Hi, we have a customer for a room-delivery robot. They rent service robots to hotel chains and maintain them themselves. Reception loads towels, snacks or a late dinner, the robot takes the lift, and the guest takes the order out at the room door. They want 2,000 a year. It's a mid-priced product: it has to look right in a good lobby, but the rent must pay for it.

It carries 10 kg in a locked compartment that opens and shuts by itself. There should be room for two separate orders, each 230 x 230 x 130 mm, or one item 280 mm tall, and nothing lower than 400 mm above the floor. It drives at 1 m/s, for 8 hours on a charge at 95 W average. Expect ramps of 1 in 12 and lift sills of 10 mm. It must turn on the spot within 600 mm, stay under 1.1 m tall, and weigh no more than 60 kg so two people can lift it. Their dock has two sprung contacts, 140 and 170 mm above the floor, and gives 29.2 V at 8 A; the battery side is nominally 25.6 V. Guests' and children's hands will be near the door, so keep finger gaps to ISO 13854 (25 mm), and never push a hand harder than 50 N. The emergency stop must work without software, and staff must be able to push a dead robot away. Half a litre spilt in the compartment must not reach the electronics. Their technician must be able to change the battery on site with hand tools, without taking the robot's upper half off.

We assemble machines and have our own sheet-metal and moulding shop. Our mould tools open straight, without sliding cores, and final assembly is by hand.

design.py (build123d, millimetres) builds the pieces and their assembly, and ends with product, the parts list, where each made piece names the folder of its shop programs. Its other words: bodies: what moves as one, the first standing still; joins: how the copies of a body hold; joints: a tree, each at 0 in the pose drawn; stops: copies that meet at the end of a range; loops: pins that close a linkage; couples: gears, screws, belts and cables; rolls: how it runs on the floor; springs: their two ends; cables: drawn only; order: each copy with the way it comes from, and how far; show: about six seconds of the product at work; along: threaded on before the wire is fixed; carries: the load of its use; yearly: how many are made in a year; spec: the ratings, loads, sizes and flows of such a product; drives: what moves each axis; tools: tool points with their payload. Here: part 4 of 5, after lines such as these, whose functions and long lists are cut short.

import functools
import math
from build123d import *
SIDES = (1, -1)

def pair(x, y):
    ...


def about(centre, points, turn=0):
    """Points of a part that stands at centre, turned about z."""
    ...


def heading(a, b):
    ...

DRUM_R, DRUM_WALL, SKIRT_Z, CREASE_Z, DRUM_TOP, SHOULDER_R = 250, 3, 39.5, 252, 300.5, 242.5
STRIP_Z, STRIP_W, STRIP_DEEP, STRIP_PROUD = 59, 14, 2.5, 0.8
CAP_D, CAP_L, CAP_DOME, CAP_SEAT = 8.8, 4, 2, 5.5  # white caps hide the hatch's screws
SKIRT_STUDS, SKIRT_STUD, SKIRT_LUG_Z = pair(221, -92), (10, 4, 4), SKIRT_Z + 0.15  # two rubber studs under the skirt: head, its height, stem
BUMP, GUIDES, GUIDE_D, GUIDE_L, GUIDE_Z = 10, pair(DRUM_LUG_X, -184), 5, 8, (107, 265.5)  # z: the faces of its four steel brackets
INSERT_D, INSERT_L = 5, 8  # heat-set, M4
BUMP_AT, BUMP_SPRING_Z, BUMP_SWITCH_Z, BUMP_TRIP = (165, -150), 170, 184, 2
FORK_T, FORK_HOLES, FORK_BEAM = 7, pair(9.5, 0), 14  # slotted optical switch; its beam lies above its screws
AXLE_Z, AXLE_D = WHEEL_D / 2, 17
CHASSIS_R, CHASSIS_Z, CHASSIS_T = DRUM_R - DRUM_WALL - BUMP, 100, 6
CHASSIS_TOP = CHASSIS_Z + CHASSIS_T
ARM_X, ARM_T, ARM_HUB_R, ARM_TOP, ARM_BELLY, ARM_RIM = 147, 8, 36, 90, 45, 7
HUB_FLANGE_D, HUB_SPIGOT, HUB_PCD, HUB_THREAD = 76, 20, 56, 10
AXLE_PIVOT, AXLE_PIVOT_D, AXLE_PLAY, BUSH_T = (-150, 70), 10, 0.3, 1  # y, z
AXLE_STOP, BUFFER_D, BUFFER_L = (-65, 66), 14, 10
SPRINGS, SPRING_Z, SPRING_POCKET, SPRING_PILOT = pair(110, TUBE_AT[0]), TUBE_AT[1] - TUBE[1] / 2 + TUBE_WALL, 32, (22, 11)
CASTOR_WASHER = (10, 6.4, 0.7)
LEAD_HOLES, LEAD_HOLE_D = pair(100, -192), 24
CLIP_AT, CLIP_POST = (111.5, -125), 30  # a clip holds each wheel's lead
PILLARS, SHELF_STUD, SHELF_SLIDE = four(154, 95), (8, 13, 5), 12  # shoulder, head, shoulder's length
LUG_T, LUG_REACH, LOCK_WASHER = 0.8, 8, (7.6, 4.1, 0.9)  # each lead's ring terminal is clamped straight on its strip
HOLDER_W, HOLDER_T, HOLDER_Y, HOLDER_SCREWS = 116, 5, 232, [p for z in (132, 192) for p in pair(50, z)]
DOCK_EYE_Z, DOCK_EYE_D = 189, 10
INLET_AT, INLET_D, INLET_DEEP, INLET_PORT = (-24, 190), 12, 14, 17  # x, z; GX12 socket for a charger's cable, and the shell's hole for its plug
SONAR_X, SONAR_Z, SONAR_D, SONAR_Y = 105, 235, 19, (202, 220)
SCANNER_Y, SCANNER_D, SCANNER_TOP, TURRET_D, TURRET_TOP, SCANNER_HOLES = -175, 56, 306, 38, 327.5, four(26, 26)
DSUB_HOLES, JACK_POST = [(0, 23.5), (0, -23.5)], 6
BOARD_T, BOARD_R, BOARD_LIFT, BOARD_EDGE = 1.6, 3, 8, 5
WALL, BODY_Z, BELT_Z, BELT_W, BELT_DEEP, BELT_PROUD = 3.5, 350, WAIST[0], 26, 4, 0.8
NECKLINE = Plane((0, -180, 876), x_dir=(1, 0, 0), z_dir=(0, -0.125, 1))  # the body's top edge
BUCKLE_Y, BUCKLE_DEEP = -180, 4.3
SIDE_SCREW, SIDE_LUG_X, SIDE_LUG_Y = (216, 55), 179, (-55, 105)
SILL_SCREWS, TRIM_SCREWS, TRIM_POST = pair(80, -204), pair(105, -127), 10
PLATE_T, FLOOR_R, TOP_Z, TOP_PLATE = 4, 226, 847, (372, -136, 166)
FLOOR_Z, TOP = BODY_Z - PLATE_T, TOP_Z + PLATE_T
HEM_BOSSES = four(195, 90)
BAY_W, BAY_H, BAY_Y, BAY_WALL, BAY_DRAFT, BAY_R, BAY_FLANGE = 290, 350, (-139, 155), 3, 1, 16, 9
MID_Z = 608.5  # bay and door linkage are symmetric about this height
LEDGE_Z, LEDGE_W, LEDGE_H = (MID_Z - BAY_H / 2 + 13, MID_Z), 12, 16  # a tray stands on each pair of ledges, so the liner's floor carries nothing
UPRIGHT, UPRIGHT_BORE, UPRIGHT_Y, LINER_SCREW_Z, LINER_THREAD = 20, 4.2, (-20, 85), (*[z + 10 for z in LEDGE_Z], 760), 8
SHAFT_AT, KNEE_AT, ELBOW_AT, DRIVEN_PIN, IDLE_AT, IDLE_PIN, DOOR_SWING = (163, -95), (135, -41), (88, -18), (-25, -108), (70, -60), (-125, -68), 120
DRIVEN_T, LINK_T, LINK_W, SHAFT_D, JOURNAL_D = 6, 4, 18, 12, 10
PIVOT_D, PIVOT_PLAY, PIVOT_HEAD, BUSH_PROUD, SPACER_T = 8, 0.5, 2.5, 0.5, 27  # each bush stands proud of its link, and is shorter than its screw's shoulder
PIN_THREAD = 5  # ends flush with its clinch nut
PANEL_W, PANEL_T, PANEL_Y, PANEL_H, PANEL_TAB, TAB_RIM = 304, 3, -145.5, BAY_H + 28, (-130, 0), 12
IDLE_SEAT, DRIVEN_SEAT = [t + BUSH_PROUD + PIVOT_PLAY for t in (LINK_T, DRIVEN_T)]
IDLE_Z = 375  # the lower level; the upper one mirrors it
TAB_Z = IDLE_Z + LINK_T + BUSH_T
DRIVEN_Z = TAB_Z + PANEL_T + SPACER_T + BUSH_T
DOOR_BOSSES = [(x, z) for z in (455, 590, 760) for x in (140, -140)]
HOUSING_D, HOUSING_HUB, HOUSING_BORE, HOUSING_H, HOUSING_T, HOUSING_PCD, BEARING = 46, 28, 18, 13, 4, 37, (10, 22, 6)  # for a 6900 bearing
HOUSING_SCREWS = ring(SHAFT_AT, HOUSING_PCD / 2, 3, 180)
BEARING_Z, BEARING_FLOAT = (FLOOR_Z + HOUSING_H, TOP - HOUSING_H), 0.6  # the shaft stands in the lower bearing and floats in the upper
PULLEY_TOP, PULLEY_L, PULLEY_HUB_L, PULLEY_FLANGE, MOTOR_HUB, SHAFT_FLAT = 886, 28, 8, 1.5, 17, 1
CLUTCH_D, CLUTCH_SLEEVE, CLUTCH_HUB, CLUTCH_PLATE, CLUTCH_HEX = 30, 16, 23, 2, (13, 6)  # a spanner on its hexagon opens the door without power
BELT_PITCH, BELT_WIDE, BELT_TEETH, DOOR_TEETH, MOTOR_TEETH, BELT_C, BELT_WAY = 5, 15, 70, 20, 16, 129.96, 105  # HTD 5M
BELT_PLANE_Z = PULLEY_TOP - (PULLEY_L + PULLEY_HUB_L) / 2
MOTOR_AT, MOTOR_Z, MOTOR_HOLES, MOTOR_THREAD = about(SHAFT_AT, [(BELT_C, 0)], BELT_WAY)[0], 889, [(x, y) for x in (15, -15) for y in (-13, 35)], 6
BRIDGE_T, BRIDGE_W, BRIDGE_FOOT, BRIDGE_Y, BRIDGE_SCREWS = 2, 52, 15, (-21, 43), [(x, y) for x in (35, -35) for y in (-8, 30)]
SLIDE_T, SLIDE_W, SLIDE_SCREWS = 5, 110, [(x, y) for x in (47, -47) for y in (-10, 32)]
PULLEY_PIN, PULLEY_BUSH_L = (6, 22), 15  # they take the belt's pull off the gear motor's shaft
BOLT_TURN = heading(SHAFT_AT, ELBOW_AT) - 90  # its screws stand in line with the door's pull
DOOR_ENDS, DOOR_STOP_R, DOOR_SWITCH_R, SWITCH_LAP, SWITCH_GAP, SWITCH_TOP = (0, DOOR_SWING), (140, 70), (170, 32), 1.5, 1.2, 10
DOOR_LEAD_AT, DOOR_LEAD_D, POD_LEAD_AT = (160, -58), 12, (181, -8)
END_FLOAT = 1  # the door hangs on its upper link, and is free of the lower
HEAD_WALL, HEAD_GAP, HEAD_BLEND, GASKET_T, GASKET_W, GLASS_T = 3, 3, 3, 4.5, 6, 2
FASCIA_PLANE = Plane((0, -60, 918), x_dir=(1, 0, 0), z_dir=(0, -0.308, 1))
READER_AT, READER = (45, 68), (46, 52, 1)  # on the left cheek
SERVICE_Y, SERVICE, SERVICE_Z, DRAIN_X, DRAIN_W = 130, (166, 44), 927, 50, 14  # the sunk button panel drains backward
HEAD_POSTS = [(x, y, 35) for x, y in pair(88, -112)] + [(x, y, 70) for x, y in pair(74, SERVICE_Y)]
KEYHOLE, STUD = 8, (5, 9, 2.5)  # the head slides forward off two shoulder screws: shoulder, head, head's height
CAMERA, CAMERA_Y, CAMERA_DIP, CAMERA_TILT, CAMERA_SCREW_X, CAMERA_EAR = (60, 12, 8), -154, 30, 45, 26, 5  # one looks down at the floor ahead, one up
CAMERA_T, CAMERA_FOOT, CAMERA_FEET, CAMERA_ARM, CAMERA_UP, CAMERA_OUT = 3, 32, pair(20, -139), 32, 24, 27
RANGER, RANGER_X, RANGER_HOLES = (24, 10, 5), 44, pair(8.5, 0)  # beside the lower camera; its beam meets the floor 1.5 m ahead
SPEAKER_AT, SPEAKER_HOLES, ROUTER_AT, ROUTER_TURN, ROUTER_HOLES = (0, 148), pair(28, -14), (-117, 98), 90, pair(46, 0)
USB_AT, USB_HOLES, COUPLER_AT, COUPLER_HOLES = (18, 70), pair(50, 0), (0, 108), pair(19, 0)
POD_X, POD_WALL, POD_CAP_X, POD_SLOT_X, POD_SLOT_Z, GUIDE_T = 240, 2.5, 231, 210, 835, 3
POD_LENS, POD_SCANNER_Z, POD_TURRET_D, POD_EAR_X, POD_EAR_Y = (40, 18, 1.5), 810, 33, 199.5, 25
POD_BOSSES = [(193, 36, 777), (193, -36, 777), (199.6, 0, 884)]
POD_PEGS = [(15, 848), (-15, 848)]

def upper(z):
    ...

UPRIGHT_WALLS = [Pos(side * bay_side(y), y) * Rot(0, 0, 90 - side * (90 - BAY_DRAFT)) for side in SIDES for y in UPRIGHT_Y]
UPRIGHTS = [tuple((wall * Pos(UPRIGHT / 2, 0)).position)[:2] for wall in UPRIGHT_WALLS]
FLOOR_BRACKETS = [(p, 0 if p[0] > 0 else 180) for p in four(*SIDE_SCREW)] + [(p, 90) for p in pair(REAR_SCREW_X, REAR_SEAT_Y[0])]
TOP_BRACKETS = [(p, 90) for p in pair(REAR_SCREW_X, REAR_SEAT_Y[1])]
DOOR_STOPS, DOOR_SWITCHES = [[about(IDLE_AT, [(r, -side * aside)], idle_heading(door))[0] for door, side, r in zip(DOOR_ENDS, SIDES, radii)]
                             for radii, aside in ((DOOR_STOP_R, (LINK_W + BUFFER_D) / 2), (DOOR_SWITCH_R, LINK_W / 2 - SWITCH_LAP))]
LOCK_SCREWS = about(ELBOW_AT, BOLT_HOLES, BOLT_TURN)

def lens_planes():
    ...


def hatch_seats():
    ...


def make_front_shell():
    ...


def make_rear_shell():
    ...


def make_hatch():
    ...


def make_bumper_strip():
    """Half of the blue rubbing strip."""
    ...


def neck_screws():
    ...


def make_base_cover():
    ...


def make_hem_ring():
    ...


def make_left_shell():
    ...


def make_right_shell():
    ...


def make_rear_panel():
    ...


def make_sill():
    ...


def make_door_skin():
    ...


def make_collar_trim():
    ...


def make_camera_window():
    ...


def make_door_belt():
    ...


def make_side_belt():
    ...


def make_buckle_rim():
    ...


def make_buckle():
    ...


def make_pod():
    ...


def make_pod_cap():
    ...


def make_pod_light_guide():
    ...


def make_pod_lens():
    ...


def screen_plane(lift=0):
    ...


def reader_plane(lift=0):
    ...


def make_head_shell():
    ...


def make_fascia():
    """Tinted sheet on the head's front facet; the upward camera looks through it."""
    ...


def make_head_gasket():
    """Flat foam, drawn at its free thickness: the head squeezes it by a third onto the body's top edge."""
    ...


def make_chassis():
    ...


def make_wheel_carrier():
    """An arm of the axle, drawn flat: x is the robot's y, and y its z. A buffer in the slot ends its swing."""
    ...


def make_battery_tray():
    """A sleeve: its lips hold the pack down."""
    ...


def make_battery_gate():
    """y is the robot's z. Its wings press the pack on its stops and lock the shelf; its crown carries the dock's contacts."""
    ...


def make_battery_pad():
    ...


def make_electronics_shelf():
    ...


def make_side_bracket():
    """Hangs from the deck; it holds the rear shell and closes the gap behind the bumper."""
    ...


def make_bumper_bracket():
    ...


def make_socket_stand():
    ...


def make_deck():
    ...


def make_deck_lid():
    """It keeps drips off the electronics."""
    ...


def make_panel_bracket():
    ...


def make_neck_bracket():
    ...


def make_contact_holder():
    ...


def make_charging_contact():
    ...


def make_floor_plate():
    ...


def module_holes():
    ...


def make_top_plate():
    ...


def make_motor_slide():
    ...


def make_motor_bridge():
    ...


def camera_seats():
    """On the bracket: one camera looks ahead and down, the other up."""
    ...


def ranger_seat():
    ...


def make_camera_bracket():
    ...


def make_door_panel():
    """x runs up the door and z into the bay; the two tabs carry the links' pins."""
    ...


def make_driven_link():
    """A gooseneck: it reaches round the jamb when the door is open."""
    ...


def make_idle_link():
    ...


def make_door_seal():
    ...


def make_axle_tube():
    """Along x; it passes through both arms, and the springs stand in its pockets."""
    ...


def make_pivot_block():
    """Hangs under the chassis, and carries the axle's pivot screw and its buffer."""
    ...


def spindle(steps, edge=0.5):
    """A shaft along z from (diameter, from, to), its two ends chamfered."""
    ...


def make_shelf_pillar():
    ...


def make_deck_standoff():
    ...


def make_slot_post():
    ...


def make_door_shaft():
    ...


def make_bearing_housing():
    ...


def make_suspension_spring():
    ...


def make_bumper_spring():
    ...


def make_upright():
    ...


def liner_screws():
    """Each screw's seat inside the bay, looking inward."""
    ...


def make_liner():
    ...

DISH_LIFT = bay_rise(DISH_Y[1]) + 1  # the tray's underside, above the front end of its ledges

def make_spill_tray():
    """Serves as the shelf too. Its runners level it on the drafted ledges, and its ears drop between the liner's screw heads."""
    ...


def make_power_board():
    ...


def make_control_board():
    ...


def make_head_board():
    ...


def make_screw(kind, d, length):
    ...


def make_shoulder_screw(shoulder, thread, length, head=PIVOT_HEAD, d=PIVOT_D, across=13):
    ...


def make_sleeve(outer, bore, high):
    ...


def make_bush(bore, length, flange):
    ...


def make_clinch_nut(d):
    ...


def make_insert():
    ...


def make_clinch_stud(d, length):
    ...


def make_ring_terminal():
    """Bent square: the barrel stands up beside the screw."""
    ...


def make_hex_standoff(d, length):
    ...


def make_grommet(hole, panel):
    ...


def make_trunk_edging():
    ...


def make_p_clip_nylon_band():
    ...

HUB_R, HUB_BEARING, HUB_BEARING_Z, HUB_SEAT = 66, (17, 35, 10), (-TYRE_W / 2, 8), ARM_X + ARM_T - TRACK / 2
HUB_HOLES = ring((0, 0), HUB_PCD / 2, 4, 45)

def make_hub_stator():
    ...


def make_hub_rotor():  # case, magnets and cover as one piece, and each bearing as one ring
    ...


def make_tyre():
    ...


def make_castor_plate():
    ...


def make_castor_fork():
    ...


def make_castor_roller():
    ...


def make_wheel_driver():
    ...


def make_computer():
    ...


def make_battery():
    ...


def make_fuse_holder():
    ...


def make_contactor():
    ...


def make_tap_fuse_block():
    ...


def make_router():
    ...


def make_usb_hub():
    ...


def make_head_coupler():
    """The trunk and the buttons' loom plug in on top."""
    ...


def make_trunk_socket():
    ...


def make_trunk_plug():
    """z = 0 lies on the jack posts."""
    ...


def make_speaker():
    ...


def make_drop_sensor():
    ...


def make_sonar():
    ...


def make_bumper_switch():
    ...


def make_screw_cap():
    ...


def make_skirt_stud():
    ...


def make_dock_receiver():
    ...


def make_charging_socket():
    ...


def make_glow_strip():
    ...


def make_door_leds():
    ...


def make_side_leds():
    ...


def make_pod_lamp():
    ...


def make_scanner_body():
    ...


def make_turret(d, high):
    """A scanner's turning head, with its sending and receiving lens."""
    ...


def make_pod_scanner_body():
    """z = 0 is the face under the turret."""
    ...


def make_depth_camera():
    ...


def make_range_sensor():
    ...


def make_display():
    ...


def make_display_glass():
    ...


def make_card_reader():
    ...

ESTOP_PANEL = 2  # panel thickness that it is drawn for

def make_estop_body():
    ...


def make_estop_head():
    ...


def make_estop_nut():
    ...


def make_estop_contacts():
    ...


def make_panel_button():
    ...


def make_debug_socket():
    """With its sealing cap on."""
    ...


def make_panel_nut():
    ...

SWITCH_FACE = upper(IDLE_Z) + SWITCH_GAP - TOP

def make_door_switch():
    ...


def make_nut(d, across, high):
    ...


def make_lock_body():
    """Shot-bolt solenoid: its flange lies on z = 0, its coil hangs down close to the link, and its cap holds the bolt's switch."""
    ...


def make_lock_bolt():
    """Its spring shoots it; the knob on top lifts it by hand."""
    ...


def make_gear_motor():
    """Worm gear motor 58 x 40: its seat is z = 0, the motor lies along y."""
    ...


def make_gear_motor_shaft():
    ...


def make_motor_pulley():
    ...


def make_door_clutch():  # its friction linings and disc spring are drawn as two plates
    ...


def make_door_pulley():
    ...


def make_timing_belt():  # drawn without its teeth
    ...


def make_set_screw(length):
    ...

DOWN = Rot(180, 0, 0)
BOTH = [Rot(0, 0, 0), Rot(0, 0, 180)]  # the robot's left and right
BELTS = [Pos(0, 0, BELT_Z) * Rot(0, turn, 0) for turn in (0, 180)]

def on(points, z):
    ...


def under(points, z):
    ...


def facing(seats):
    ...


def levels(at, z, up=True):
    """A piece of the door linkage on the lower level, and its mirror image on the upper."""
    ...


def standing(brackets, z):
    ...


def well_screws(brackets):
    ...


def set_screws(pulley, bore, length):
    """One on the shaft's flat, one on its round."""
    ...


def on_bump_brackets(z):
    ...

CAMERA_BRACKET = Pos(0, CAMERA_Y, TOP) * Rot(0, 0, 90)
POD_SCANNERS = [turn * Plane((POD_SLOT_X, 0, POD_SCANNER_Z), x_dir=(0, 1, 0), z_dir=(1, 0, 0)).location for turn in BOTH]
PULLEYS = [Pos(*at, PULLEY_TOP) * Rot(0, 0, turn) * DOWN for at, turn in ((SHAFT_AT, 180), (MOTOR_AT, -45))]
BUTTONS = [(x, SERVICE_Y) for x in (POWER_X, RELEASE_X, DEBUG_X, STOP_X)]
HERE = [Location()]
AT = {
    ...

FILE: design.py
    "Bumper spring": on_bump_brackets(BUMP_SPRING_Z),
    "Spring screw": on_bump_brackets(BUMP_SPRING_Z),
    "Bumper switch": on_bump_brackets(BUMP_SWITCH_Z),
    "Switch screw": [place * Pos(x, y, FORK_T) for place in on_bump_brackets(BUMP_SWITCH_Z) for x, y in FORK_HOLES],
    "Bumper strip": [Pos(0, 0, STRIP_Z) * turn for turn in BOTH[::-1]],
    "Ultrasonic sensor": [Pos(x * SONAR_X, 0, SONAR_Z) * Rot(-90, 0, 0) for x in SIDES],
    "Hatch": HERE,
    "Hatch screw": [seat * Pos(0, 0, 3) for seat in facing(hatch_seats())],
    "Screw cap": [seat * Pos(0, 0, CAP_SEAT) for seat in facing(hatch_seats())],
    "Skirt stud": on(SKIRT_STUDS, SKIRT_Z),
    "Base cover": HERE,
    "Neck screw": facing(neck_screws()),
    "Hem ring": HERE,
    "Hem screw": on(HEM_BOSSES, BODY_Z),
    "Floor plate": on([(0, 0)], FLOOR_Z),
    "Upright": [wall * Pos(UPRIGHT / 2, 0, BODY_Z) for wall in UPRIGHT_WALLS],
    "Upright screw": under(UPRIGHTS, FLOOR_Z) + on(UPRIGHTS, TOP),
    "Liner": HERE,
    "Liner screw": liner_screws(),
    "Door seal": [Plane.XZ.offset(-BAY_Y[0]).location * Pos(0, MID_Z)],
    "Bay shelf": on([(0, 0)], LEDGE_Z[1] + DISH_LIFT),
    "Spill tray": on([(0, 0)], LEDGE_Z[0] + DISH_LIFT),
    "Top plate": on([(0, 0)], TOP_Z),
    "Door lead bush": on([DOOR_LEAD_AT], TOP),
    "Door shaft": on([SHAFT_AT], BEARING_Z[0]),
    "Driven link": on([SHAFT_AT], DRIVEN_Z) + on([SHAFT_AT], upper(DRIVEN_Z) - DRIVEN_T),
    "Idle link": [Pos(*IDLE_AT, z) * Rot(0, 0, heading(IDLE_AT, IDLE_PIN)) for z in (IDLE_Z, upper(IDLE_Z) - LINK_T)],
    "Long link bush": levels(DRIVEN_PIN, DRIVEN_Z, False),
    "Link bush": levels(IDLE_AT, IDLE_Z, False) + levels(IDLE_PIN, IDLE_Z + LINK_T),
    "Short pivot spacer": on([DRIVEN_PIN], TAB_Z + PANEL_T),
    "Pivot spacer": under([DRIVEN_PIN], upper(TAB_Z + PANEL_T)),
    "Upper pivot post": under([IDLE_AT], TOP_Z),
    "Lower pivot post": on([IDLE_AT], BODY_Z),
    "Lower pivot screw": on([IDLE_AT], BODY_Z),
    "Upper pivot screw": under([IDLE_AT], TOP_Z),
    "Pivot nut": under([IDLE_AT], FLOOR_Z) + on([IDLE_AT, *DOOR_STOPS], TOP),
    "Driven pin": levels(DRIVEN_PIN, TAB_Z + PANEL_T),
    "Idle pin": levels(IDLE_PIN, TAB_Z, False),
    "Clinch nut": levels(DRIVEN_PIN, TAB_Z, False) + levels(IDLE_PIN, TAB_Z + PANEL_T),
    "Bearing housing": on([SHAFT_AT], FLOOR_Z - HOUSING_T) + under([SHAFT_AT], TOP + HOUSING_T),
    "Bearing outer ring": under([SHAFT_AT], BEARING_Z[0]) + on([SHAFT_AT], BEARING_Z[1]),
    "Bearing inner ring": under([SHAFT_AT], BEARING_Z[0]) + on([SHAFT_AT], BEARING_Z[1]),
    "Housing screw": under(HOUSING_SCREWS, FLOOR_Z - HOUSING_T) + on(HOUSING_SCREWS, TOP + HOUSING_T),
    "Door panel": [Plane((0, PANEL_Y, MID_Z), x_dir=(0, 0, 1), z_dir=(0, 1, 0)).location],
    "Door skin": HERE,
    "Door screw": facing([((x, PANEL_Y + PANEL_T, z), (0, 1, 0)) for x, z in DOOR_BOSSES]),
    "Door LED strip": BELTS[:1],
    "Door belt": BELTS,
    "Buckle rim": BELTS[:1],
    "Buckle": [Pos(0, BUCKLE_Y, BELT_Z) * Rot(90, 0, 0)],
    "Door clutch": PULLEYS[:1],
    "Door pulley": PULLEYS[:1],
    "Motor pulley": PULLEYS[1:],
    "Door set screw": set_screws(PULLEYS[0], JOURNAL_D, 6),
    "Motor set screw": set_screws(PULLEYS[1], 8, 5),
    "Pulley bush": on([MOTOR_AT], PULLEY_TOP - PULLEY_L),
    "Pulley pin": on([MOTOR_AT], TOP),
    "Motor slide": on([MOTOR_AT], TOP),
    "Slide screw": on(about(MOTOR_AT, SLIDE_SCREWS), TOP + SLIDE_T),
    "Timing belt": [Pos(*SHAFT_AT, BELT_PLANE_Z) * Rot(0, 0, BELT_WAY)],
    "Motor bridge": [Pos(*MOTOR_AT, MOTOR_Z) * Rot(0, 180, 0)],
    "Bridge screw": on(about(MOTOR_AT, BRIDGE_SCREWS), TOP + SLIDE_T + BRIDGE_T),
    "Gear motor": on([MOTOR_AT], MOTOR_Z),
    "Gear motor shaft": [Pos(*MOTOR_AT, MOTOR_Z) * Rot(0, 0, -45)],
    "Motor screw": under(about(MOTOR_AT, MOTOR_HOLES), MOTOR_Z - BRIDGE_T),
    "Door switch": on(DOOR_SWITCHES, TOP),
    "Switch nut": on(DOOR_SWITCHES, TOP),
    "Lock body": standing([(ELBOW_AT, BOLT_TURN)], TOP),
    "Lock bolt": on([ELBOW_AT], TOP),
    "Lock screw": on(LOCK_SCREWS, TOP + 3),
    "Sill": HERE,
    "Sill screw": on(SILL_SCREWS, BODY_Z + 3),
    "Left shell": HERE,
    "Right shell": HERE,
    "Shell screw": well_screws(standing(FLOOR_BRACKETS, BODY_Z) + standing(TOP_BRACKETS, TOP)),
    "Lug screw": on([p for y in SIDE_LUG_Y for p in pair(SIDE_LUG_X, y)], TOP + 3),
    "Rear panel": HERE,
    "Side LED strip": BELTS,
    "Side belt": BELTS,
    "Pod": BOTH,
    "Pod cap": BOTH,
    "Pod light guide": BOTH,
    "Pod lens": [turn * plane.location for turn in BOTH for plane in lens_planes()],
    "Pod lamp": [turn * Pos(POD_CAP_X - POD_WALL - 2, 0, POD_PEGS[0][1]) for turn in BOTH],
    "Pod screw": [turn * Pos(x - 5, y, z) * Rot(0, -90, 0) for turn in BOTH for x, y, z in POD_BOSSES],
    "Pod scanner body": POD_SCANNERS,
    "Pod scanner turret": POD_SCANNERS,
    "Pod scanner screw": [place * Pos(x * POD_EAR_Y, 0, POD_EAR_X - POD_SLOT_X - 2) * DOWN for place in POD_SCANNERS for x in SIDES],
    "Collar trim": HERE,
    "Trim post": on(TRIM_SCREWS, TOP),
    "Trim screw": on(TRIM_SCREWS, TOP + TRIM_POST + 3),
    "Camera window": HERE,
    "Camera bracket": [CAMERA_BRACKET],
    "Camera bracket screw": on(CAMERA_FEET, TOP + CAMERA_T),
    "Depth camera": [CAMERA_BRACKET * seat.location for seat in camera_seats()],
    "Camera screw": [CAMERA_BRACKET * seat.location * Pos(x * CAMERA_SCREW_X, 0, CAMERA_EAR) for seat in camera_seats() for x in SIDES],
    "Range sensor": [CAMERA_BRACKET * ranger_seat().location],
    "Range sensor screw": [CAMERA_BRACKET * ranger_seat().location * Pos(x, y, RANGER[2]) for x, y in RANGER_HOLES],
    "Router": standing([(ROUTER_AT, ROUTER_TURN)], TOP),
    "USB hub": on([USB_AT], TOP),
    "Head coupler": on([COUPLER_AT], TOP),
    "Speaker": on([SPEAKER_AT], TOP),
    "Module screw": on(module_holes(), TOP + 2),
    "Front head post": on([p[:2] for p in HEAD_POSTS[:2]], TOP),
    "Rear head post": on([p[:2] for p in HEAD_POSTS[2:]], TOP),
    "Head gasket": [NECKLINE.offset(HEAD_GAP - GASKET_T).location],
    "Head shell": HERE,
    "Head stud": [Pos(x, y, TOP + length) for x, y, length in HEAD_POSTS[:2]],
    "Sealing washer": on([p[:2] for p in HEAD_POSTS[2:]], SERVICE_Z),
    "Head screw": on([p[:2] for p in HEAD_POSTS[2:]], SERVICE_Z + 1),
    "Fascia": [FASCIA_PLANE.location],
    "Display": [screen_plane().location],
    "Display glass": [screen_plane(GLASS_T).location],
    "Card reader": [reader_plane(-READER[2]).location],
    "Power button": on(BUTTONS[:1], SERVICE_Z),
    "Release button": on(BUTTONS[1:2], SERVICE_Z),
    "Debug socket": on(BUTTONS[2:3], SERVICE_Z),
    "Stop button body": on(BUTTONS[3:], SERVICE_Z),
    "Stop button head": on(BUTTONS[3:], SERVICE_Z),
    "Stop button nut": on(BUTTONS[3:], SERVICE_Z - HEAD_WALL + ESTOP_PANEL),
    "Stop button contacts": on(BUTTONS[3:], SERVICE_Z),
    "Panel nut": on(BUTTONS[:3], SERVICE_Z - HEAD_WALL),
}

SCREWS = {
    "Castor screw": ("ISO7380", 6, 10), "Clip screw": ("ISO7380", 4, 8), "Drop sensor screw": ("ISO7380", 3, 6), "Hub screw": ("ISO7380", 6, 16),
    "Block screw": ("ISO4762", 6, 45), "Pilot screw": ("ISO7380", 5, 16), "Gate screw": ("ISO7380", 4, 6), "Terminal screw": ("ISO7380", 4, 6),
    "Bumper bracket screw": ("ISO7380", 4, 8), "Spring screw": ("ISO4762", 4, 5), "Switch screw": ("ISO7380", 3, 10), "Stand screw": ("ISO7380", 4, 6),
    "Plug screw": ("ISO7380", 3, 8), "Switchgear screw": ("ISO7380", 4, 6), "Bracket screw": ("ISO7380", 4, 6), "Neck bracket screw": ("ISO7380", 4, 8),
    "Contact screw": ("ISO7380", 4, 10), "Holder screw": ("ISO7380", 4, 10), "Pillar screw": ("ISO7380", 6, 16), "Unit screw": ("ISO7380", 4, 6),
    "Board screw": ("ISO7380", 3, 6), "Side bracket screw": ("ISO7380", 4, 8), "Standoff screw": ("ISO7380", 6, 16), "Post screw": ("ISO7380", 6, 16),
    "Scanner screw": ("ISO7380", 3, 8), "Seam screw": ("ISO10642", 4, 10), "Hatch screw": ("ISO7380", 4, 8),
    "Neck screw": ("ISO7380", 4, 8), "Hem screw": ("TAPPING", 4.2, 13), "Upright screw": ("ISO7380", 5, 16), "Liner screw": ("ISO4762", 5, 10),
    "Housing screw": ("ISO7380", 4, 8), "Door screw": ("TAPPING", 4.2, 13), "Bridge screw": ("ISO7380", 4, 6), "Motor screw": ("ISO7380", 4, 6),
    "Slide screw": ("ISO7380", 4, 10), "Lock screw": ("ISO7380", 4, 8), "Sill screw": ("ISO7380", 4, 8), "Shell screw": ("ISO7380", 4, 8),
    "Lug screw": ("ISO7380", 4, 8), "Pod screw": ("TAPPING", 3.5, 13), "Pod scanner screw": ("TAPPING", 2.9, 9.5), "Camera bracket screw": ("ISO7380", 4, 8),
    "Camera screw": ("ISO7380", 3, 8), "Module screw": ("ISO7380", 3, 6), "Head screw": ("ISO7380", 4, 12), "Trim screw": ("ISO7380", 4, 8),
    "Lid screw": ("ISO7380", 4, 6), "Guide bracket screw": ("ISO7380", 4, 10), "Range sensor screw": ("ISO7380", 3, 8),
}


def copies(name, piece=None):
    piece = make_screw(*SCREWS[name]) if piece is None else piece
    return [place * piece for place in AT[name]]


if __name__ == "__main__":
    assembly = Compound(children=[
        *copies("Chassis", make_chassis()),  # Chassis
        *copies("Grommet", make_grommet(LEAD_HOLE_D, CHASSIS_T)),  # Grommet
        *copies("Castor plate", make_castor_plate()),  # Castor plate
        *copies("Castor fork", make_castor_fork()),  # Castor fork
        *copies("Castor roller", make_castor_roller()),  # Castor roller
        *copies("Castor washer", make_sleeve(*CASTOR_WASHER)),  # Castor washer
        *copies("Castor screw"),  # Castor screw
        *copies("Drop sensor", make_drop_sensor()),  # Drop sensor
        *copies("Drop sensor screw"),  # Drop sensor screw
        *copies("Underglow strip", make_glow_strip()),  # Underglow strip
        *copies("Clip post", make_hex_standoff(4, CLIP_POST)),  # Clip post
        *copies("Lead clip", make_p_clip_nylon_band()),  # Lead clip
        *copies("Clip screw"),  # Clip screw
        *copies("Wheel carrier", make_wheel_carrier()),  # Wheel carrier
        *copies("Axle tube", make_axle_tube()),  # Axle tube
        *copies("Carrier bush", make_bush(AXLE_PIVOT_D, ARM_T + BUSH_T, 18)),  # Carrier bush
        *copies("Pivot block", make_pivot_block()),  # Pivot block
        *copies("Block screw"),  # Block screw
        *copies("Axle pivot screw", make_shoulder_screw(10, 8, 13, 7, AXLE_PIVOT_D, 16)),  # Axle pivot screw
        *copies("Buffer", make_sleeve(BUFFER_D, PIVOT_D, BUFFER_L)),  # Buffer
        *copies("Buffer screw", make_shoulder_screw(BUFFER_L, 6, 11)),  # Buffer screw
        *copies("Hub screw"),  # Hub screw
        *copies("Hub motor stator", make_hub_stator()),  # Hub motor stator
        *copies("Hub motor rotor", make_hub_rotor()),  # Hub motor rotor
        *copies("Hub motor bearing", make_sleeve(HUB_BEARING[1], AXLE_D + 0.05, HUB_BEARING[2])),  # Hub motor bearing
        *copies("Tyre", make_tyre()),  # Tyre
        *copies("Suspension spring", make_suspension_spring()),  # Suspension spring
        *copies("Spring pilot", make_sleeve(SPRING_PILOT[0], 5.3, SPRING_PILOT[1])),  # Spring pilot
        *copies("Pilot screw"),  # Pilot screw
        *copies("Battery tray", make_battery_tray()),  # Battery tray
        *copies("Tray stud", make_clinch_stud(5, 15)),  # Tray stud
        *copies("Tray nut", make_nut(5, 8, 4.7)),  # Tray nut
        *copies("Battery", make_battery()),  # Battery
        *copies("Battery pad", make_battery_pad()),  # Battery pad
        *copies("Battery gate", make_battery_gate()),  # Battery gate
        *copies("Gate screw"),  # Gate screw
        *copies("Fuse holder", make_fuse_holder()),  # Fuse holder
        *copies("Contactor", make_contactor()),  # Contactor
        *copies("Tap fuse block", make_tap_fuse_block()),  # Tap fuse block
        *copies("Switchgear screw"),  # Switchgear screw
        *copies("Panel bracket", make_panel_bracket()),  # Panel bracket
        *copies("Neck bracket", make_neck_bracket()),  # Neck bracket
        *copies("Bracket screw"),  # Bracket screw
        *copies("Neck bracket screw"),  # Neck bracket screw
        *copies("Contact holder", make_contact_holder()),  # Contact holder
        *copies("Charging contact", make_charging_contact()),  # Charging contact
        *copies("Contact screw"),  # Contact screw
        *copies("Ring terminal", make_ring_terminal()),  # Ring terminal
        *copies("Terminal washer", make_sleeve(*LOCK_WASHER)),  # Terminal washer
        *copies("Terminal screw"),  # Terminal screw

        *copies("Dock receiver", make_dock_receiver()),  # Dock receiver
        *copies("Charging socket", make_charging_socket()),  # Charging socket
        *copies("Socket nut", make_nut(INLET_D, 15, 2.5)),  # Socket nut
        *copies("Holder nut", make_clinch_nut(4)),  # Holder nut
        *copies("Holder screw"),  # Holder screw
        *copies("Electronics shelf", make_electronics_shelf()),  # Electronics shelf
        *copies("Shelf pillar", make_shelf_pillar()),  # Shelf pillar
        *copies("Pillar screw"),  # Pillar screw
        *copies("Shelf stud", make_shoulder_screw(SHELF_STUD[2], 6, 11)),  # Shelf stud
        *copies("Wheel driver", make_wheel_driver()),  # Wheel driver
        *copies("Computer", make_computer()),  # Computer
        *copies("Unit screw"),  # Unit screw
        *copies("Board standoff", make_hex_standoff(3, BOARD_LIFT)),  # Board standoff
        *copies("Board screw"),  # Board screw
        *copies("Power board", make_power_board()),  # Power board
        *copies("Control board", make_control_board()),  # Control board
        *copies("Head board", make_head_board()),  # Head board
        *copies("Side bracket", make_side_bracket()),  # Side bracket
        *copies("Side bracket screw"),  # Side bracket screw
        *copies("Deck standoff", make_deck_standoff()),  # Deck standoff
        *copies("Standoff screw"),  # Standoff screw
        *copies("Deck", make_deck()),  # Deck
        *copies("Deck lid", make_deck_lid()),  # Deck lid
        *copies("Lid screw"),  # Lid screw
        *copies("Trunk edging", make_trunk_edging()),  # Trunk edging
        *copies("Socket stand", make_socket_stand()),  # Socket stand
        *copies("Stand screw"),  # Stand screw
        *copies("Trunk socket", make_trunk_socket()),  # Trunk socket
        *copies("Jack post", make_hex_standoff(3, JACK_POST)),  # Jack post
        *copies("Trunk plug", make_trunk_plug()),  # Trunk plug
        *copies("Plug screw"),  # Plug screw
        *copies("Slot post", make_slot_post()),  # Slot post
        *copies("Post screw"),  # Post screw
        *copies("Scanner body", make_scanner_body()),  # Scanner body
        *copies("Scanner turret", make_turret(TURRET_D, TURRET_TOP - SCANNER_TOP)),  # Scanner turret
        *copies("Scanner screw"),  # Scanner screw
        *copies("Front shell", make_front_shell()),  # Front shell
        *copies("Rear shell", make_rear_shell()),  # Rear shell
        *copies("Seam screw"),  # Seam screw
        *copies("Shell insert", make_insert()),  # Shell insert
        *copies("Guide bracket screw"),  # Guide bracket screw
        *copies("Guide screw", make_shoulder_screw(GUIDE_L, 4, 5, STUD[2], GUIDE_D, STUD[1])),  # Guide screw
        *copies("Guide washer", make_sleeve(10, 5.3, GUIDE_Z[0] - CHASSIS_TOP)),  # Guide washer
        *copies("Bumper bracket", make_bumper_bracket()),  # Bumper bracket
        *copies("Bumper bracket screw"),  # Bumper bracket screw
        *copies("Bumper spring", make_bumper_spring()),  # Bumper spring
        *copies("Spring screw"),  # Spring screw
        *copies("Bumper switch", make_bumper_switch()),  # Bumper switch
        *copies("Switch screw"),  # Switch screw
        *copies("Bumper strip", make_bumper_strip()),  # Bumper strip
        *copies("Ultrasonic sensor", make_sonar()),  # Ultrasonic sensor
        *copies("Hatch", make_hatch()),  # Hatch
        *copies("Hatch screw"),  # Hatch screw
        *copies("Screw cap", make_screw_cap()),  # Screw cap
        *copies("Skirt stud", make_skirt_stud()),  # Skirt stud
        *copies("Base cover", make_base_cover()),  # Base cover
        *copies("Neck screw"),  # Neck screw
        *copies("Hem ring", make_hem_ring()),  # Hem ring
        *copies("Hem screw"),  # Hem screw
        *copies("Floor plate", make_floor_plate()),  # Floor plate
        *copies("Upright", make_upright()),  # Upright
        *copies("Upright screw"),  # Upright screw
        *copies("Liner", make_liner()),  # Liner
        *copies("Liner screw"),  # Liner screw
        *copies("Door seal", make_door_seal()),  # Door seal
        *copies("Bay shelf", make_spill_tray()),  # Bay shelf
        *copies("Spill tray", make_spill_tray()),  # Spill tray
        *copies("Top plate", make_top_plate()),  # Top plate
        *copies("Door lead bush", make_bush(DOOR_LEAD_D - 2, 6, 16)),  # Door lead bush
        *copies("Door shaft", make_door_shaft()),  # Door shaft
        *copies("Driven link", make_driven_link()),  # Driven link
        *copies("Idle link", make_idle_link()),  # Idle link
        *copies("Long link bush", make_bush(PIVOT_D, BUSH_T + DRIVEN_T + BUSH_PROUD, 15)),  # Long link bush
        *copies("Link bush", make_bush(PIVOT_D, BUSH_T + LINK_T + BUSH_PROUD, 15)),  # Link bush
        *copies("Short pivot spacer", make_sleeve(15, PIVOT_D + 0.1, SPACER_T - END_FLOAT)),  # Short pivot spacer
        *copies("Pivot spacer", make_sleeve(15, PIVOT_D + 0.1, SPACER_T)),  # Pivot spacer
        *copies("Upper pivot post", make_sleeve(15, PIVOT_D + 0.1, TOP_Z - upper(IDLE_Z) - BUSH_T)),  # Upper pivot post
        *copies("Lower pivot post", make_sleeve(15, PIVOT_D + 0.1, IDLE_Z - BUSH_T - BODY_Z)),  # Lower pivot post
        *copies("Lower pivot screw", make_shoulder_screw(IDLE_Z - BODY_Z + IDLE_SEAT, 6, 11)),  # Lower pivot screw
        *copies("Upper pivot screw", make_shoulder_screw(TOP_Z - upper(IDLE_Z) + IDLE_SEAT, 6, 11)),  # Upper pivot screw
        *copies("Pivot nut", make_nut(6, 10, 5.2)),  # Pivot nut
        *copies("Driven pin", make_shoulder_screw(SPACER_T + BUSH_T + DRIVEN_SEAT, 5, PIN_THREAD)),  # Driven pin
        *copies("Idle pin", make_shoulder_screw(BUSH_T + IDLE_SEAT, 5, PIN_THREAD)),  # Idle pin
        *copies("Clinch nut", make_clinch_nut(5)),  # Clinch nut
        *copies("Bearing housing", make_bearing_housing()),  # Bearing housing
        *copies("Bearing outer ring", make_sleeve(BEARING[1], 13.9, BEARING[2])),  # Bearing outer ring
        *copies("Bearing inner ring", make_sleeve(13.8, BEARING[0], BEARING[2])),  # Bearing inner ring
        *copies("Housing screw"),  # Housing screw
        *copies("Door panel", make_door_panel()),  # Door panel
        *copies("Door skin", make_door_skin()),  # Door skin
        *copies("Door screw"),  # Door screw
        *copies("Door LED strip", make_door_leds()),  # Door LED strip
        *copies("Door belt", make_door_belt()),  # Door belt
        *copies("Buckle rim", make_buckle_rim()),  # Buckle rim
        *copies("Buckle", make_buckle()),  # Buckle
        *copies("Door clutch", make_door_clutch()),  # Door clutch
        *copies("Door pulley", make_door_pulley()),  # Door pulley
        *copies("Motor pulley", make_motor_pulley()),  # Motor pulley
        *copies("Door set screw", make_set_screw(6)),  # Door set screw
        *copies("Motor set screw", make_set_screw(5)),  # Motor set screw
        *copies("Pulley bush", make_sleeve(8, PULLEY_PIN[0] + 0.05, PULLEY_BUSH_L)),  # Pulley bush
        *copies("Pulley pin", spindle([(PULLEY_PIN[0], 0, PULLEY_PIN[1])])),  # Pulley pin
        *copies("Motor slide", make_motor_slide()),  # Motor slide
        *copies("Slide screw"),  # Slide screw
        *copies("Timing belt", make_timing_belt()),  # Timing belt
        *copies("Motor bridge", make_motor_bridge()),  # Motor bridge
        *copies("Bridge screw"),  # Bridge screw
        *copies("Gear motor", make_gear_motor()),  # Gear motor
        *copies("Gear motor shaft", make_gear_motor_shaft()),  # Gear motor shaft
        *copies("Motor screw"),  # Motor screw
        *copies("Door switch", make_door_switch()),  # Door switch
        *copies("Switch nut", make_nut(8, 13, 4)),  # Switch nut
        *copies("Lock body", make_lock_body()),  # Lock body
        *copies("Lock bolt", make_lock_bolt()),  # Lock bolt
        *copies("Lock screw"),  # Lock screw
        *copies("Sill", make_sill()),  # Sill
        *copies("Sill screw"),  # Sill screw
        *copies("Left shell", make_left_shell()),  # Left shell
        *copies("Right shell", make_right_shell()),  # Right shell
        *copies("Shell screw"),  # Shell screw
        *copies("Lug screw"),  # Lug screw
        *copies("Rear panel", make_rear_panel()),  # Rear panel
        *copies("Side LED strip", make_side_leds()),  # Side LED strip
        *copies("Side belt", make_side_belt()),  # Side belt
        *copies("Pod", make_pod()),  # Pod
        *copies("Pod cap", make_pod_cap()),  # Pod cap
        *copies("Pod light guide", make_pod_light_guide()),  # Pod light guide
        *copies("Pod lens", make_pod_lens()),  # Pod lens
        *copies("Pod lamp", make_pod_lamp()),  # Pod lamp
        *copies("Pod screw"),  # Pod screw
        *copies("Pod scanner body", make_pod_scanner_body()),  # Pod scanner body
        *copies("Pod scanner turret", make_turret(POD_TURRET_D, 15.5)),  # Pod scanner turret
        *copies("Pod scanner screw"),  # Pod scanner screw
        *copies("Collar trim", make_collar_trim()),  # Collar trim
        *copies("Trim post", make_hex_standoff(4, TRIM_POST)),  # Trim post
        *copies("Trim screw"),  # Trim screw
        *copies("Camera window", make_camera_window()),  # Camera window
        *copies("Camera bracket", make_camera_bracket()),  # Camera bracket
        *copies("Camera bracket screw"),  # Camera bracket screw
        *copies("Depth camera", make_depth_camera()),  # Depth camera
        *copies("Camera screw"),  # Camera screw
        *copies("Range sensor", make_range_sensor()),  # Range sensor
        *copies("Range sensor screw"),  # Range sensor screw
        *copies("Router", make_router()),  # Router
        *copies("USB hub", make_usb_hub()),  # USB hub
        *copies("Head coupler", make_head_coupler()),  # Head coupler
        *copies("Speaker", make_speaker()),  # Speaker
        *copies("Module screw"),  # Module screw
        *copies("Front head post", make_hex_standoff(4, HEAD_POSTS[0][2])),  # Front head post
        *copies("Rear head post", make_hex_standoff(4, HEAD_POSTS[2][2])),  # Rear head post
        *copies("Head gasket", make_head_gasket()),  # Head gasket
        *copies("Head shell", make_head_shell()),  # Head shell
        *copies("Head stud", make_shoulder_screw(HEAD_WALL + PIVOT_PLAY, 4, 7, STUD[2], *STUD[:2])),  # Head stud
        *copies("Sealing washer", make_sleeve(9, 4.2, 1)),  # Sealing washer
        *copies("Head screw"),  # Head screw
        *copies("Fascia", make_fascia()),  # Fascia
        *copies("Display", make_display()),  # Display
        *copies("Display glass", make_display_glass()),  # Display glass
        *copies("Card reader", make_card_reader()),  # Card reader
        *copies("Power button", make_panel_button()),  # Power button
        *copies("Release button", make_panel_button()),  # Release button
        *copies("Debug socket", make_debug_socket()),  # Debug socket
        *copies("Stop button body", make_estop_body()),  # Stop button body
        *copies("Stop button head", make_estop_head()),  # Stop button head
        *copies("Stop button nut", make_estop_nut()),  # Stop button nut
        *copies("Stop button contacts", make_estop_contacts()),  # Stop button contacts
        *copies("Panel nut", make_panel_nut()),  # Panel nut
    ])


# ======== The product

def each(name, *numbers):
    """The names of a piece's copies: those numbered, or all."""
    return [f"{name}-{k}" for k in numbers or range(1, len(AT[name]) + 1)]


def made(name, material, finish, **more):
    return {name: {"folder": name.lower().replace(" ", "_"), "material": material, "finish": finish, **more}}


def bought(name, what, finish=None, material=None, grams=None, **more):
    return {name: {"bought": what, **{k: v for k, v in dict(finish=finish, material=material, grams=grams).items() if v}, **more}}


def thread(male, d, pitch, start, end):
    return {"male": male, "d": d, "pitch": pitch, "from": list(start), "to": list(end)}


def along_z(male, d, pitch, start, end, at=(0, 0)):
    return thread(male, d, pitch, (*at, start), (*at, end))


def hex_standoff(name, d, length, grams):
    pitch = {3: 0.5, 4: 0.7}[d]
    return bought(name, f"hexagon standoff M{d} x {length}, male-female", "brass", "brass", grams,
                  threads=[along_z(True, d, pitch, 0, -PLATE_T - 1), along_z(False, d, pitch, length, length - min(length - 1.5, 9))])


def set_screw_threads(bore, hub):
    z = PULLEY_HUB_L / 2
    return [thread(False, 4, 0.7, (x * bore / 2, y * bore / 2, z), (x * hub / 2, y * hub / 2, z)) for x, y in ((1, 0), (0, 1))]


def shoulder_screw(name, what, d, length, grams):
    return bought(name, what, "blackened steel", "alloy steel 12.9", grams, threads=[along_z(True, d, {4: 0.7, 5: 0.8, 6: 1, 8: 1.25}[d], 0, -length)])


WHITE, LAVENDER, BLUE, GLOW, OPAL = "#f1ece8 plastic", "#aaa8be paint", "#0d48c4 plastic", "#2f9be8 plastic", "#c8ecff plastic"
HUB_MOTOR = "brushless hub servo motor 6.5 inch, 24 V 160 W, 8 N m, 200 rpm, with spring-applied brake 5 N m 10 W, Hall sensors and 1400-line encoder"
CLUTCH = f"friction torque limiter 6 N m, bore {JOURNAL_D}, with timing pulley HTD 5M, {DOOR_TEETH} teeth"
CASTOR = "swivel castor, top plate 77 x 67, 75 x 28 polyurethane, riveted axle, 75 kg"
SCANNER = "laser scanner 25 m, 10 Hz, 12 V 3 W, with its motor"
POD_SCANNER = "laser scanner 12 m, 10 Hz, USB, 5 V 1 W, with its motor"
GEAR_MOTOR = "worm gear motor 24 V 10 rpm, 3.5 N m, 58 x 40, shaft 8 mm, with Hall encoder"
LOCK = "shot-bolt solenoid 12 V 8 W, bolt 8 mm, stroke 8, shot by its spring, 1000 N across, with a switch that closes when the bolt is home"
STOP_BUTTON = "emergency stop button 16 mm, 30 mm head, twist release, 2 NC 3 A, IP65"
DISPLAY = "touch display 9.2 inch with Android board, Ethernet, microphone and amplifier, 12 V 8 W"
BUSH = dict(finish="dark grey plastic", material="filled pa6 with solid lubricant")
PIECES = {
    **made("Chassis", "mild steel S235", "dark grey paint"),
    **made("Wheel carrier", "structural steel S355", "dark grey paint"),
    **made("Axle tube", "mild steel S235", "dark grey paint"),
    **made("Pivot block", "aluminium 6061-T6", "aluminium"),
    **made("Suspension spring", "spring steel", "blackened steel"),
    **made("Bumper spring", "spring steel", "blackened steel"),
    **made("Bumper bracket", "galvanised steel DX51D", "zinc steel"),
    **made("Battery tray", "aluminium 5052-H32", "aluminium"),
    **made("Battery gate", "aluminium 5052-H32", "aluminium"),
    **made("Shelf pillar", "aluminium 6061-T6", "aluminium"),
    **made("Socket stand", "galvanised steel DX51D", "zinc steel"),
    **made("Battery pad", "foam", "black foam"),
    **made("Electronics shelf", "aluminium 6061-T6", "aluminium"),
    **made("Side bracket", "mild steel S235", "zinc steel"),
    **made("Deck standoff", "aluminium 6061-T6", "aluminium"),
    **made("Deck", "aluminium 6061-T6", "aluminium"),
    **made("Deck lid", "aluminium 5052-H32", "aluminium"),
    **made("Slot post", "aluminium 6061-T6", "aluminium"),
    **made("Panel bracket", "galvanised steel DX51D", "zinc steel"),
    **made("Neck bracket", "mild steel S235", "zinc steel"),
    **made("Contact holder", "acetal (POM)", "black plastic"),
    **made("Charging contact", "brass C360", "nickel"),
    **made("Power board", "FR4", "green"),
    **made("Control board", "FR4", "green"),
    **made("Head board", "FR4", "green"),
    **made("Front shell", "ABS", WHITE),
    **made("Rear shell", "ABS", WHITE),
    **made("Hatch", "ABS", WHITE),
    **made("Bumper strip", "TPU", BLUE),
    **made("Base cover", "ABS", WHITE),
    **made("Hem ring", "ABS", WHITE),
    **made("Floor plate", "aluminium 6061-T6", "aluminium"),
    **made("Top plate", "aluminium 6061-T6", "aluminium"),
    **made("Upright", "aluminium 6063-T6", "aluminium"),
    **made("Liner", "ABS", "#d9d9dc plastic"),
    **made("Door seal", "foam", "black foam"),
    **made("Bay shelf", "ABS", "#d9d9dc plastic", folder="spill_tray"),
    **made("Spill tray", "ABS", "#8b8d92 plastic"),
    **made("Door shaft", "structural steel S355", "zinc steel"),
    **made("Driven link", "structural steel S355", "zinc steel"),
    **made("Idle link", "mild steel S235", "zinc steel"),
    **made("Bearing housing", "aluminium 6061-T6", "aluminium"),
    **made("Motor slide", "aluminium 6061-T6", "aluminium"),
    **made("Motor bridge", "galvanised steel DX51D", "zinc steel"),
    **made("Door panel", "aluminium 5052-H32", "aluminium"),
    **made("Door skin", "ABS", LAVENDER),
    **made("Door belt", "PC", OPAL),
    **made("Buckle rim", "PC", GLOW),
    **made("Buckle", "acrylic", "#10131f plastic"),
    **made("Sill", "ABS", LAVENDER),
    **made("Left shell", "ABS", LAVENDER),
    **made("Right shell", "ABS", LAVENDER),
    **made("Rear panel", "ABS", LAVENDER),
    **made("Side belt", "PC", OPAL),
    **made("Pod", "ABS", WHITE),
    **made("Pod cap", "ABS", WHITE),
    **made("Pod light guide", "PC", GLOW),
    **made("Pod lens", "acrylic", OPAL),
    **made("Collar trim", "ABS", WHITE),
    **made("Camera window", "PC", "#141416 plastic"),
    **made("Camera bracket", "galvanised steel DX51D", "zinc steel"),
    **made("Head gasket", "foam", "black foam"),
    **made("Head shell", "PC-ABS", "#857e7b plastic"),
    **made("Fascia", "acrylic", "#1e1a1a plastic"),
    **bought("Hub motor stator", HUB_MOTOR, "steel", "steel", 1900, threads=[along_z(False, 6, 1, HUB_SEAT, HUB_SEAT + HUB_THREAD, at) for at in HUB_HOLES]),
    **bought("Hub motor rotor", HUB_MOTOR, "black paint", "aluminium", 1400),
    **bought("Hub motor bearing", HUB_MOTOR, "steel", "steel", 40),
    **bought("Tyre", HUB_MOTOR, "black rubber", "TPU", 400),
    **bought("Castor plate", CASTOR, "zinc steel", "zinc steel", 153),
    **bought("Castor fork", CASTOR, "zinc steel", "zinc steel", 150),
    **bought("Castor roller", CASTOR, "#33363c plastic", "polyurethane on nylon", 90),
    **bought("Castor washer", "ribbed safety washer 6.4 x 10 x 0.7, captive on its screw", "blackened steel", "spring steel", 0.25),
    **bought("Carrier bush", "flanged plain bush 10 x 12 x 9, flange 18, plastic", grams=0.7, **BUSH),
    **bought("Long link bush", "flanged plain bush 8 x 10 x 7.5, flange 15, plastic", grams=0.5, **BUSH),
    **bought("Buffer", "polyurethane buffer sleeve 8 x 14 x 10, 90 Shore A", "black rubber", "TPU", 1.3),
    **bought("Spring pilot", "nylon spacer sleeve 5.3 x 22 x 11", "black plastic", "PA6", 4.5),
    **bought("Tray stud", "STUD M5x15"),
    **bought("Tray nut", "ISO4032 M5"),
    **bought("Holder nut", "CLINCH M4"),
    **bought("Shell insert", f"INSERT M4x{INSERT_L}"),
    **bought("Screw cap", "push-in screw cover 9 mm, white", WHITE, "LDPE", 0.3),
    **bought("Skirt stud", "push-in rubber stem bumper 10 x 4, for a 4 mm hole", "black rubber", "rubber", 0.4),
    **bought("Guide washer", "NYLON M5"),
    **bought("Sealing washer", "EPDM sealing washer 4.2 x 9 x 1", "black rubber", "rubber EPDM", 0.1),
    **bought("Ring terminal", "bare ring terminal 2.5 mm2, M4, bent 90 degrees", "tin", "copper", 1.3),
    **bought("Terminal washer", "spring lock washer M4, DIN 127 B, 4.1 x 7.6 x 0.9", "stainless steel", "stainless steel", 0.2),
    **bought("Dock receiver", "infrared dock beacon receiver M10 x 1, 5 V", "black plastic", "PC", 3, threads=[along_z(True, DOCK_EYE_D, 1, 0, -HOLDER_T - 3)]),
    **bought("Charging socket", "circular panel socket GX12, 2 poles, 5 A", "nickel", "zinc alloy", 6, threads=[along_z(True, INLET_D, 1, 0, -HOLDER_T - 4)]),
    **bought("Socket nut", "panel nut M12 x 1", "nickel", "brass", 1.5, threads=[along_z(False, INLET_D, 1, 0, 2.5)]),
    **bought("Trunk socket", "D-sub 25 panel socket, 5 A a contact", "nickel", "steel", 12),
    **bought("Trunk plug", "D-sub 25 plug with shielded hood, 5 A a contact", "grey plastic", "ABS", 35),
    **bought("Head coupler", "six-pole coupler with two latching plugs, 9 A a contact", "white plastic", "PA6", 14),
    **bought("USB hub", "industrial USB 2.0 hub, five ports, 5 V 2 A", "dark grey paint", "aluminium", 110),
    **bought("Link bush", "flanged plain bush 8 x 10 x 5.5, flange 15, plastic", grams=0.4, **BUSH),
    **bought("Grommet", "rubber grommet for a 24 mm hole, 6 mm panel", "black rubber", "rubber", 2, flexible=True),
    **bought("Door lead bush", "nylon cable bush 10 x 12 x 6, flange 16", "black plastic", "PA6", 0.4),
    **bought("Trunk edging", "self-adhesive nylon edging for a 24 x 42 slot", "black plastic", "PA6", 1),
    **bought("Lead clip", "nylon P-clip 7 mm, 10 wide, M4, black", "black plastic", "pa6", 0.7, flexible=True),
    **bought("Battery", "lithium iron phosphate battery pack 25.6 V 42 Ah, 40 A peak, with protection board, thermistor and RS485 gauge", "#2468c8 plastic", "ABS", 10000),
    **bought("Fuse holder", "MIDI fuse 40 A 32 V in its holder", "black plastic", "PA6", 45),
    **bought("Tap fuse block", "blade fuse block 32 V, two separate ways with M4 studs, fuses 10 A and 2 A", "black plastic", "PA6", 40),
    **bought("Contactor", "power relay 24 V coil 1.8 W, 1 NO 70 A", "black plastic", "PA6", 80),
    **bought("Wheel driver", "two-channel hub servo driver 24 V, 2 x 15 A, 30 A peak, CAN, 24 V enable input", "black paint", "aluminium", 430),
    **bought("Computer", "fanless industrial computer 12 V 15 W", "dark grey paint", "aluminium", 750),
    **bought("Drop sensor", "infrared distance sensor 40 to 300 mm, 5 V", "black plastic", "ABS", 5),
    **bought("Ultrasonic sensor", "ultrasonic range sensor 19 mm, 5 V, RS485", "black plastic", "ABS", 12),
    **bought("Bumper switch", "slotted optical switch, 5 mm slot, 5 V, conducts while lit", "black plastic", "PC", 3),
    **bought("Underglow strip", "self-adhesive LED strip, blue, 12 V 1 W", GLOW, "polyimide", 3),
    **bought("Door LED strip", "self-adhesive LED strip, blue, 12 V 2 W", "white plastic", "polyimide", 7),
    **bought("Side LED strip", "self-adhesive LED strip, blue, 12 V 2 W", "white plastic", "polyimide", 8),
    **bought("Pod lamp", "self-adhesive LED module, blue, 12 V 0.5 W", "white plastic", "PC", 2),
    **bought("Scanner body", SCANNER, "#2a2a2c plastic", "PC", 120),
    **bought("Scanner turret", SCANNER, "#0b0b0c plastic", "PC", 30),
    **bought("Pod scanner body", POD_SCANNER, "#2a2a2c plastic", "PC", 32),
    **bought("Pod scanner turret", POD_SCANNER, "#0b0b0c plastic", "PC", 12),
    **bought("Depth camera", "depth camera module 60 x 12 x 8, USB, 5 V 2 W", "black paint", "aluminium", 12),
    **bought("Range sensor", "infrared time-of-flight range sensor 4 m, 50 Hz, serial, 5 V", "black plastic", "ABS", 3),
    **bought("Router", "4G and Wi-Fi router with aerials, 12 V 3 W", "dark grey paint", "aluminium", 150),
    **bought("Speaker", "boxed speaker 4 ohm 3 W", "black plastic", "ABS", 45),
    **bought("Display", DISPLAY, "#1e1a1a plastic", "glass", 390),
    **bought("Display glass", DISPLAY, "#9fd2f7 plastic", "glass", 60),
    **bought("Card reader", "self-adhesive NFC card reader pad, 5 V", "#3d302d plastic", "PC", 6),
    **bought("Stop button body", STOP_BUTTON, "yellow plastic", "pa6", 5, threads=[along_z(True, 16, 1, -9.5, -0.5)]),
    **bought("Stop button nut", STOP_BUTTON, "grey plastic", "pa6", 1.5, threads=[along_z(False, 16, 1, -5.9, -2)]),
    **bought("Stop button contacts", STOP_BUTTON, "grey plastic", "pa6", 5),
    **bought("Stop button head", STOP_BUTTON, "red plastic", "pa6", 6),
    **bought("Power button", "latching push button switch 16 mm, 36 V 5 A, IP67 with its panel seal", "stainless steel", "stainless steel", 14, threads=[along_z(True, 16, 1, 0, -12)]),
    **bought("Release button", "momentary push button switch 16 mm, 36 V 2 A, IP67 with its panel seal", "stainless steel", "stainless steel", 14, threads=[along_z(True, 16, 1, 0, -12)]),
    **bought("Debug socket", "USB-C panel socket 16 mm, IP67 with its panel seal and cap", "black plastic", "PA6", 8, threads=[along_z(True, 16, 1, 0, -12)]),
    **bought("Panel nut", "panel nut M16 x 1", "nickel", "brass", 3, threads=[along_z(False, 16, 1, 0, -3)]),
    **bought("Door switch", "inductive proximity switch M8 x 1, short, 3 mm, 24 V, NPN open collector", "nickel", "brass", 7, threads=[along_z(True, 8, 1, SWITCH_TOP, SWITCH_FACE)]),
    **bought("Switch nut", "ISO4035 M8x1"),
    **bought("Gear motor", GEAR_MOTOR, "zinc alloy", "zinc alloy", 400, threads=[along_z(False, 4, 0.7, 0, MOTOR_THREAD, at) for at in MOTOR_HOLES]),
    **bought("Gear motor shaft", GEAR_MOTOR, "steel", "steel", 19),
    **bought("Door clutch", CLUTCH, "blackened steel", "steel", 65, threads=set_screw_threads(JOURNAL_D, CLUTCH_HUB)),
    **bought("Door pulley", CLUTCH, "aluminium", "aluminium 6061", 20),
    **bought("Motor pulley", f"timing pulley HTD 5M, {MOTOR_TEETH} teeth, {BELT_WIDE} mm belt, bore 8", "aluminium", "aluminium 6061", 23, threads=set_screw_threads(8, MOTOR_HUB)),
    **bought("Timing belt", f"timing belt round-tooth {BELT_PITCH} mm, {BELT_WIDE} wide, endless, {BELT_PITCH * BELT_TEETH} long, {BELT_TEETH} teeth", "black rubber", "rubber", 18, flexible=True),
    **bought("Pulley bush", "plain bush 6 x 8 x 15, plastic", grams=0.5, **BUSH),
    **bought("Pulley pin", "ISO2338 6x22"),
    **bought("Lock body", LOCK, "zinc steel", "steel", 135),
    **bought("Lock bolt", LOCK, "stainless steel", "stainless steel", 30),
    **bought("Bearing outer ring", "BEARING 6900"),
    **bought("Bearing inner ring", "BEARING 6900"),
    **bought("Pivot spacer", f"spacer sleeve 8.1 x 15 x {SPACER_T}", "zinc steel", "steel", 26),
    **bought("Short pivot spacer", f"spacer sleeve 8.1 x 15 x {SPACER_T - END_FLOAT}", "zinc steel", "steel", 25),
    **bought("Lower pivot post", "spacer sleeve 8.1 x 15 x 24", "zinc steel", "steel", 23),
    **bought("Upper pivot post", "spacer sleeve 8.1 x 15 x 4", "zinc steel", "steel", 4),
    **bought("Pivot nut", "ISO4032 M6"),  # locks its screw against the tapped plate
    **shoulder_screw("Axle pivot screw", "shoulder screw 10 x 10, M8, ISO 7379, 12.9", 8, 13, 21),
    **shoulder_screw("Buffer screw", "low-head shoulder screw 8 x 10, M6", 6, 11, 9),
    **shoulder_screw("Shelf stud", "low-head shoulder screw 8 x 5, M6", 6, 11, 7),
    **shoulder_screw("Guide screw", "low-head shoulder screw 5 x 8, M4, with locking patch", 4, 5, 3),
    **shoulder_screw("Lower pivot screw", "low-head shoulder screw 8 x 30, M6", 6, 11, 17),
    **shoulder_screw("Upper pivot screw", "low-head shoulder screw 8 x 10, M6", 6, 11, 9),
    **shoulder_screw("Driven pin", "low-head shoulder screw 8 x 35, M5, with locking patch", 5, PIN_THREAD, 17),
    **shoulder_screw("Idle pin", "low-head shoulder screw 8 x 6, M5, with locking patch", 5, PIN_THREAD, 6),
    **shoulder_screw("Head stud", "low-head shoulder screw 5 x 3.5, M4, with locking patch", 4, 7, 2.5),
    **bought("Clinch nut", "CLINCH M5"),
    **hex_standoff("Jack post", 3, JACK_POST, 1.5),
    **hex_standoff("Board standoff", 3, BOARD_LIFT, 2),
    **hex_standoff("Clip post", 4, CLIP_POST, 10),
    **hex_standoff("Trim post", 4, TRIM_POST, 4),
    **hex_standoff("Front head post", 4, HEAD_POSTS[0][2], 12),
    **hex_standoff("Rear head post", 4, HEAD_POSTS[2][2], 24),
    **bought("Door set screw", "ISO4026 M4x6"),
    **bought("Motor set screw", "ISO4026 M4x5"),
    # Machine screws in the running gear, the frame and the door drive go in with medium threadlocker.
    **{name: {"bought": f"{kind} {'M' * (kind != 'TAPPING')}{d}x{length}"} for name, (kind, d, length) in SCREWS.items()},
}
PIECES["Neck screw"]["finish"] = "blackened steel"

BODIES = {"frame": each("Chassis")}
JOINTS, STOPS, DRIVES = [], [], []


def joint(name, kind, parent, at, axis, copies, **more):
    BODIES[name] = copies
    JOINTS.append({"name": name, "type": kind, "on": parent, "moves": name, "at": list(at), "axis": list(axis), **more})
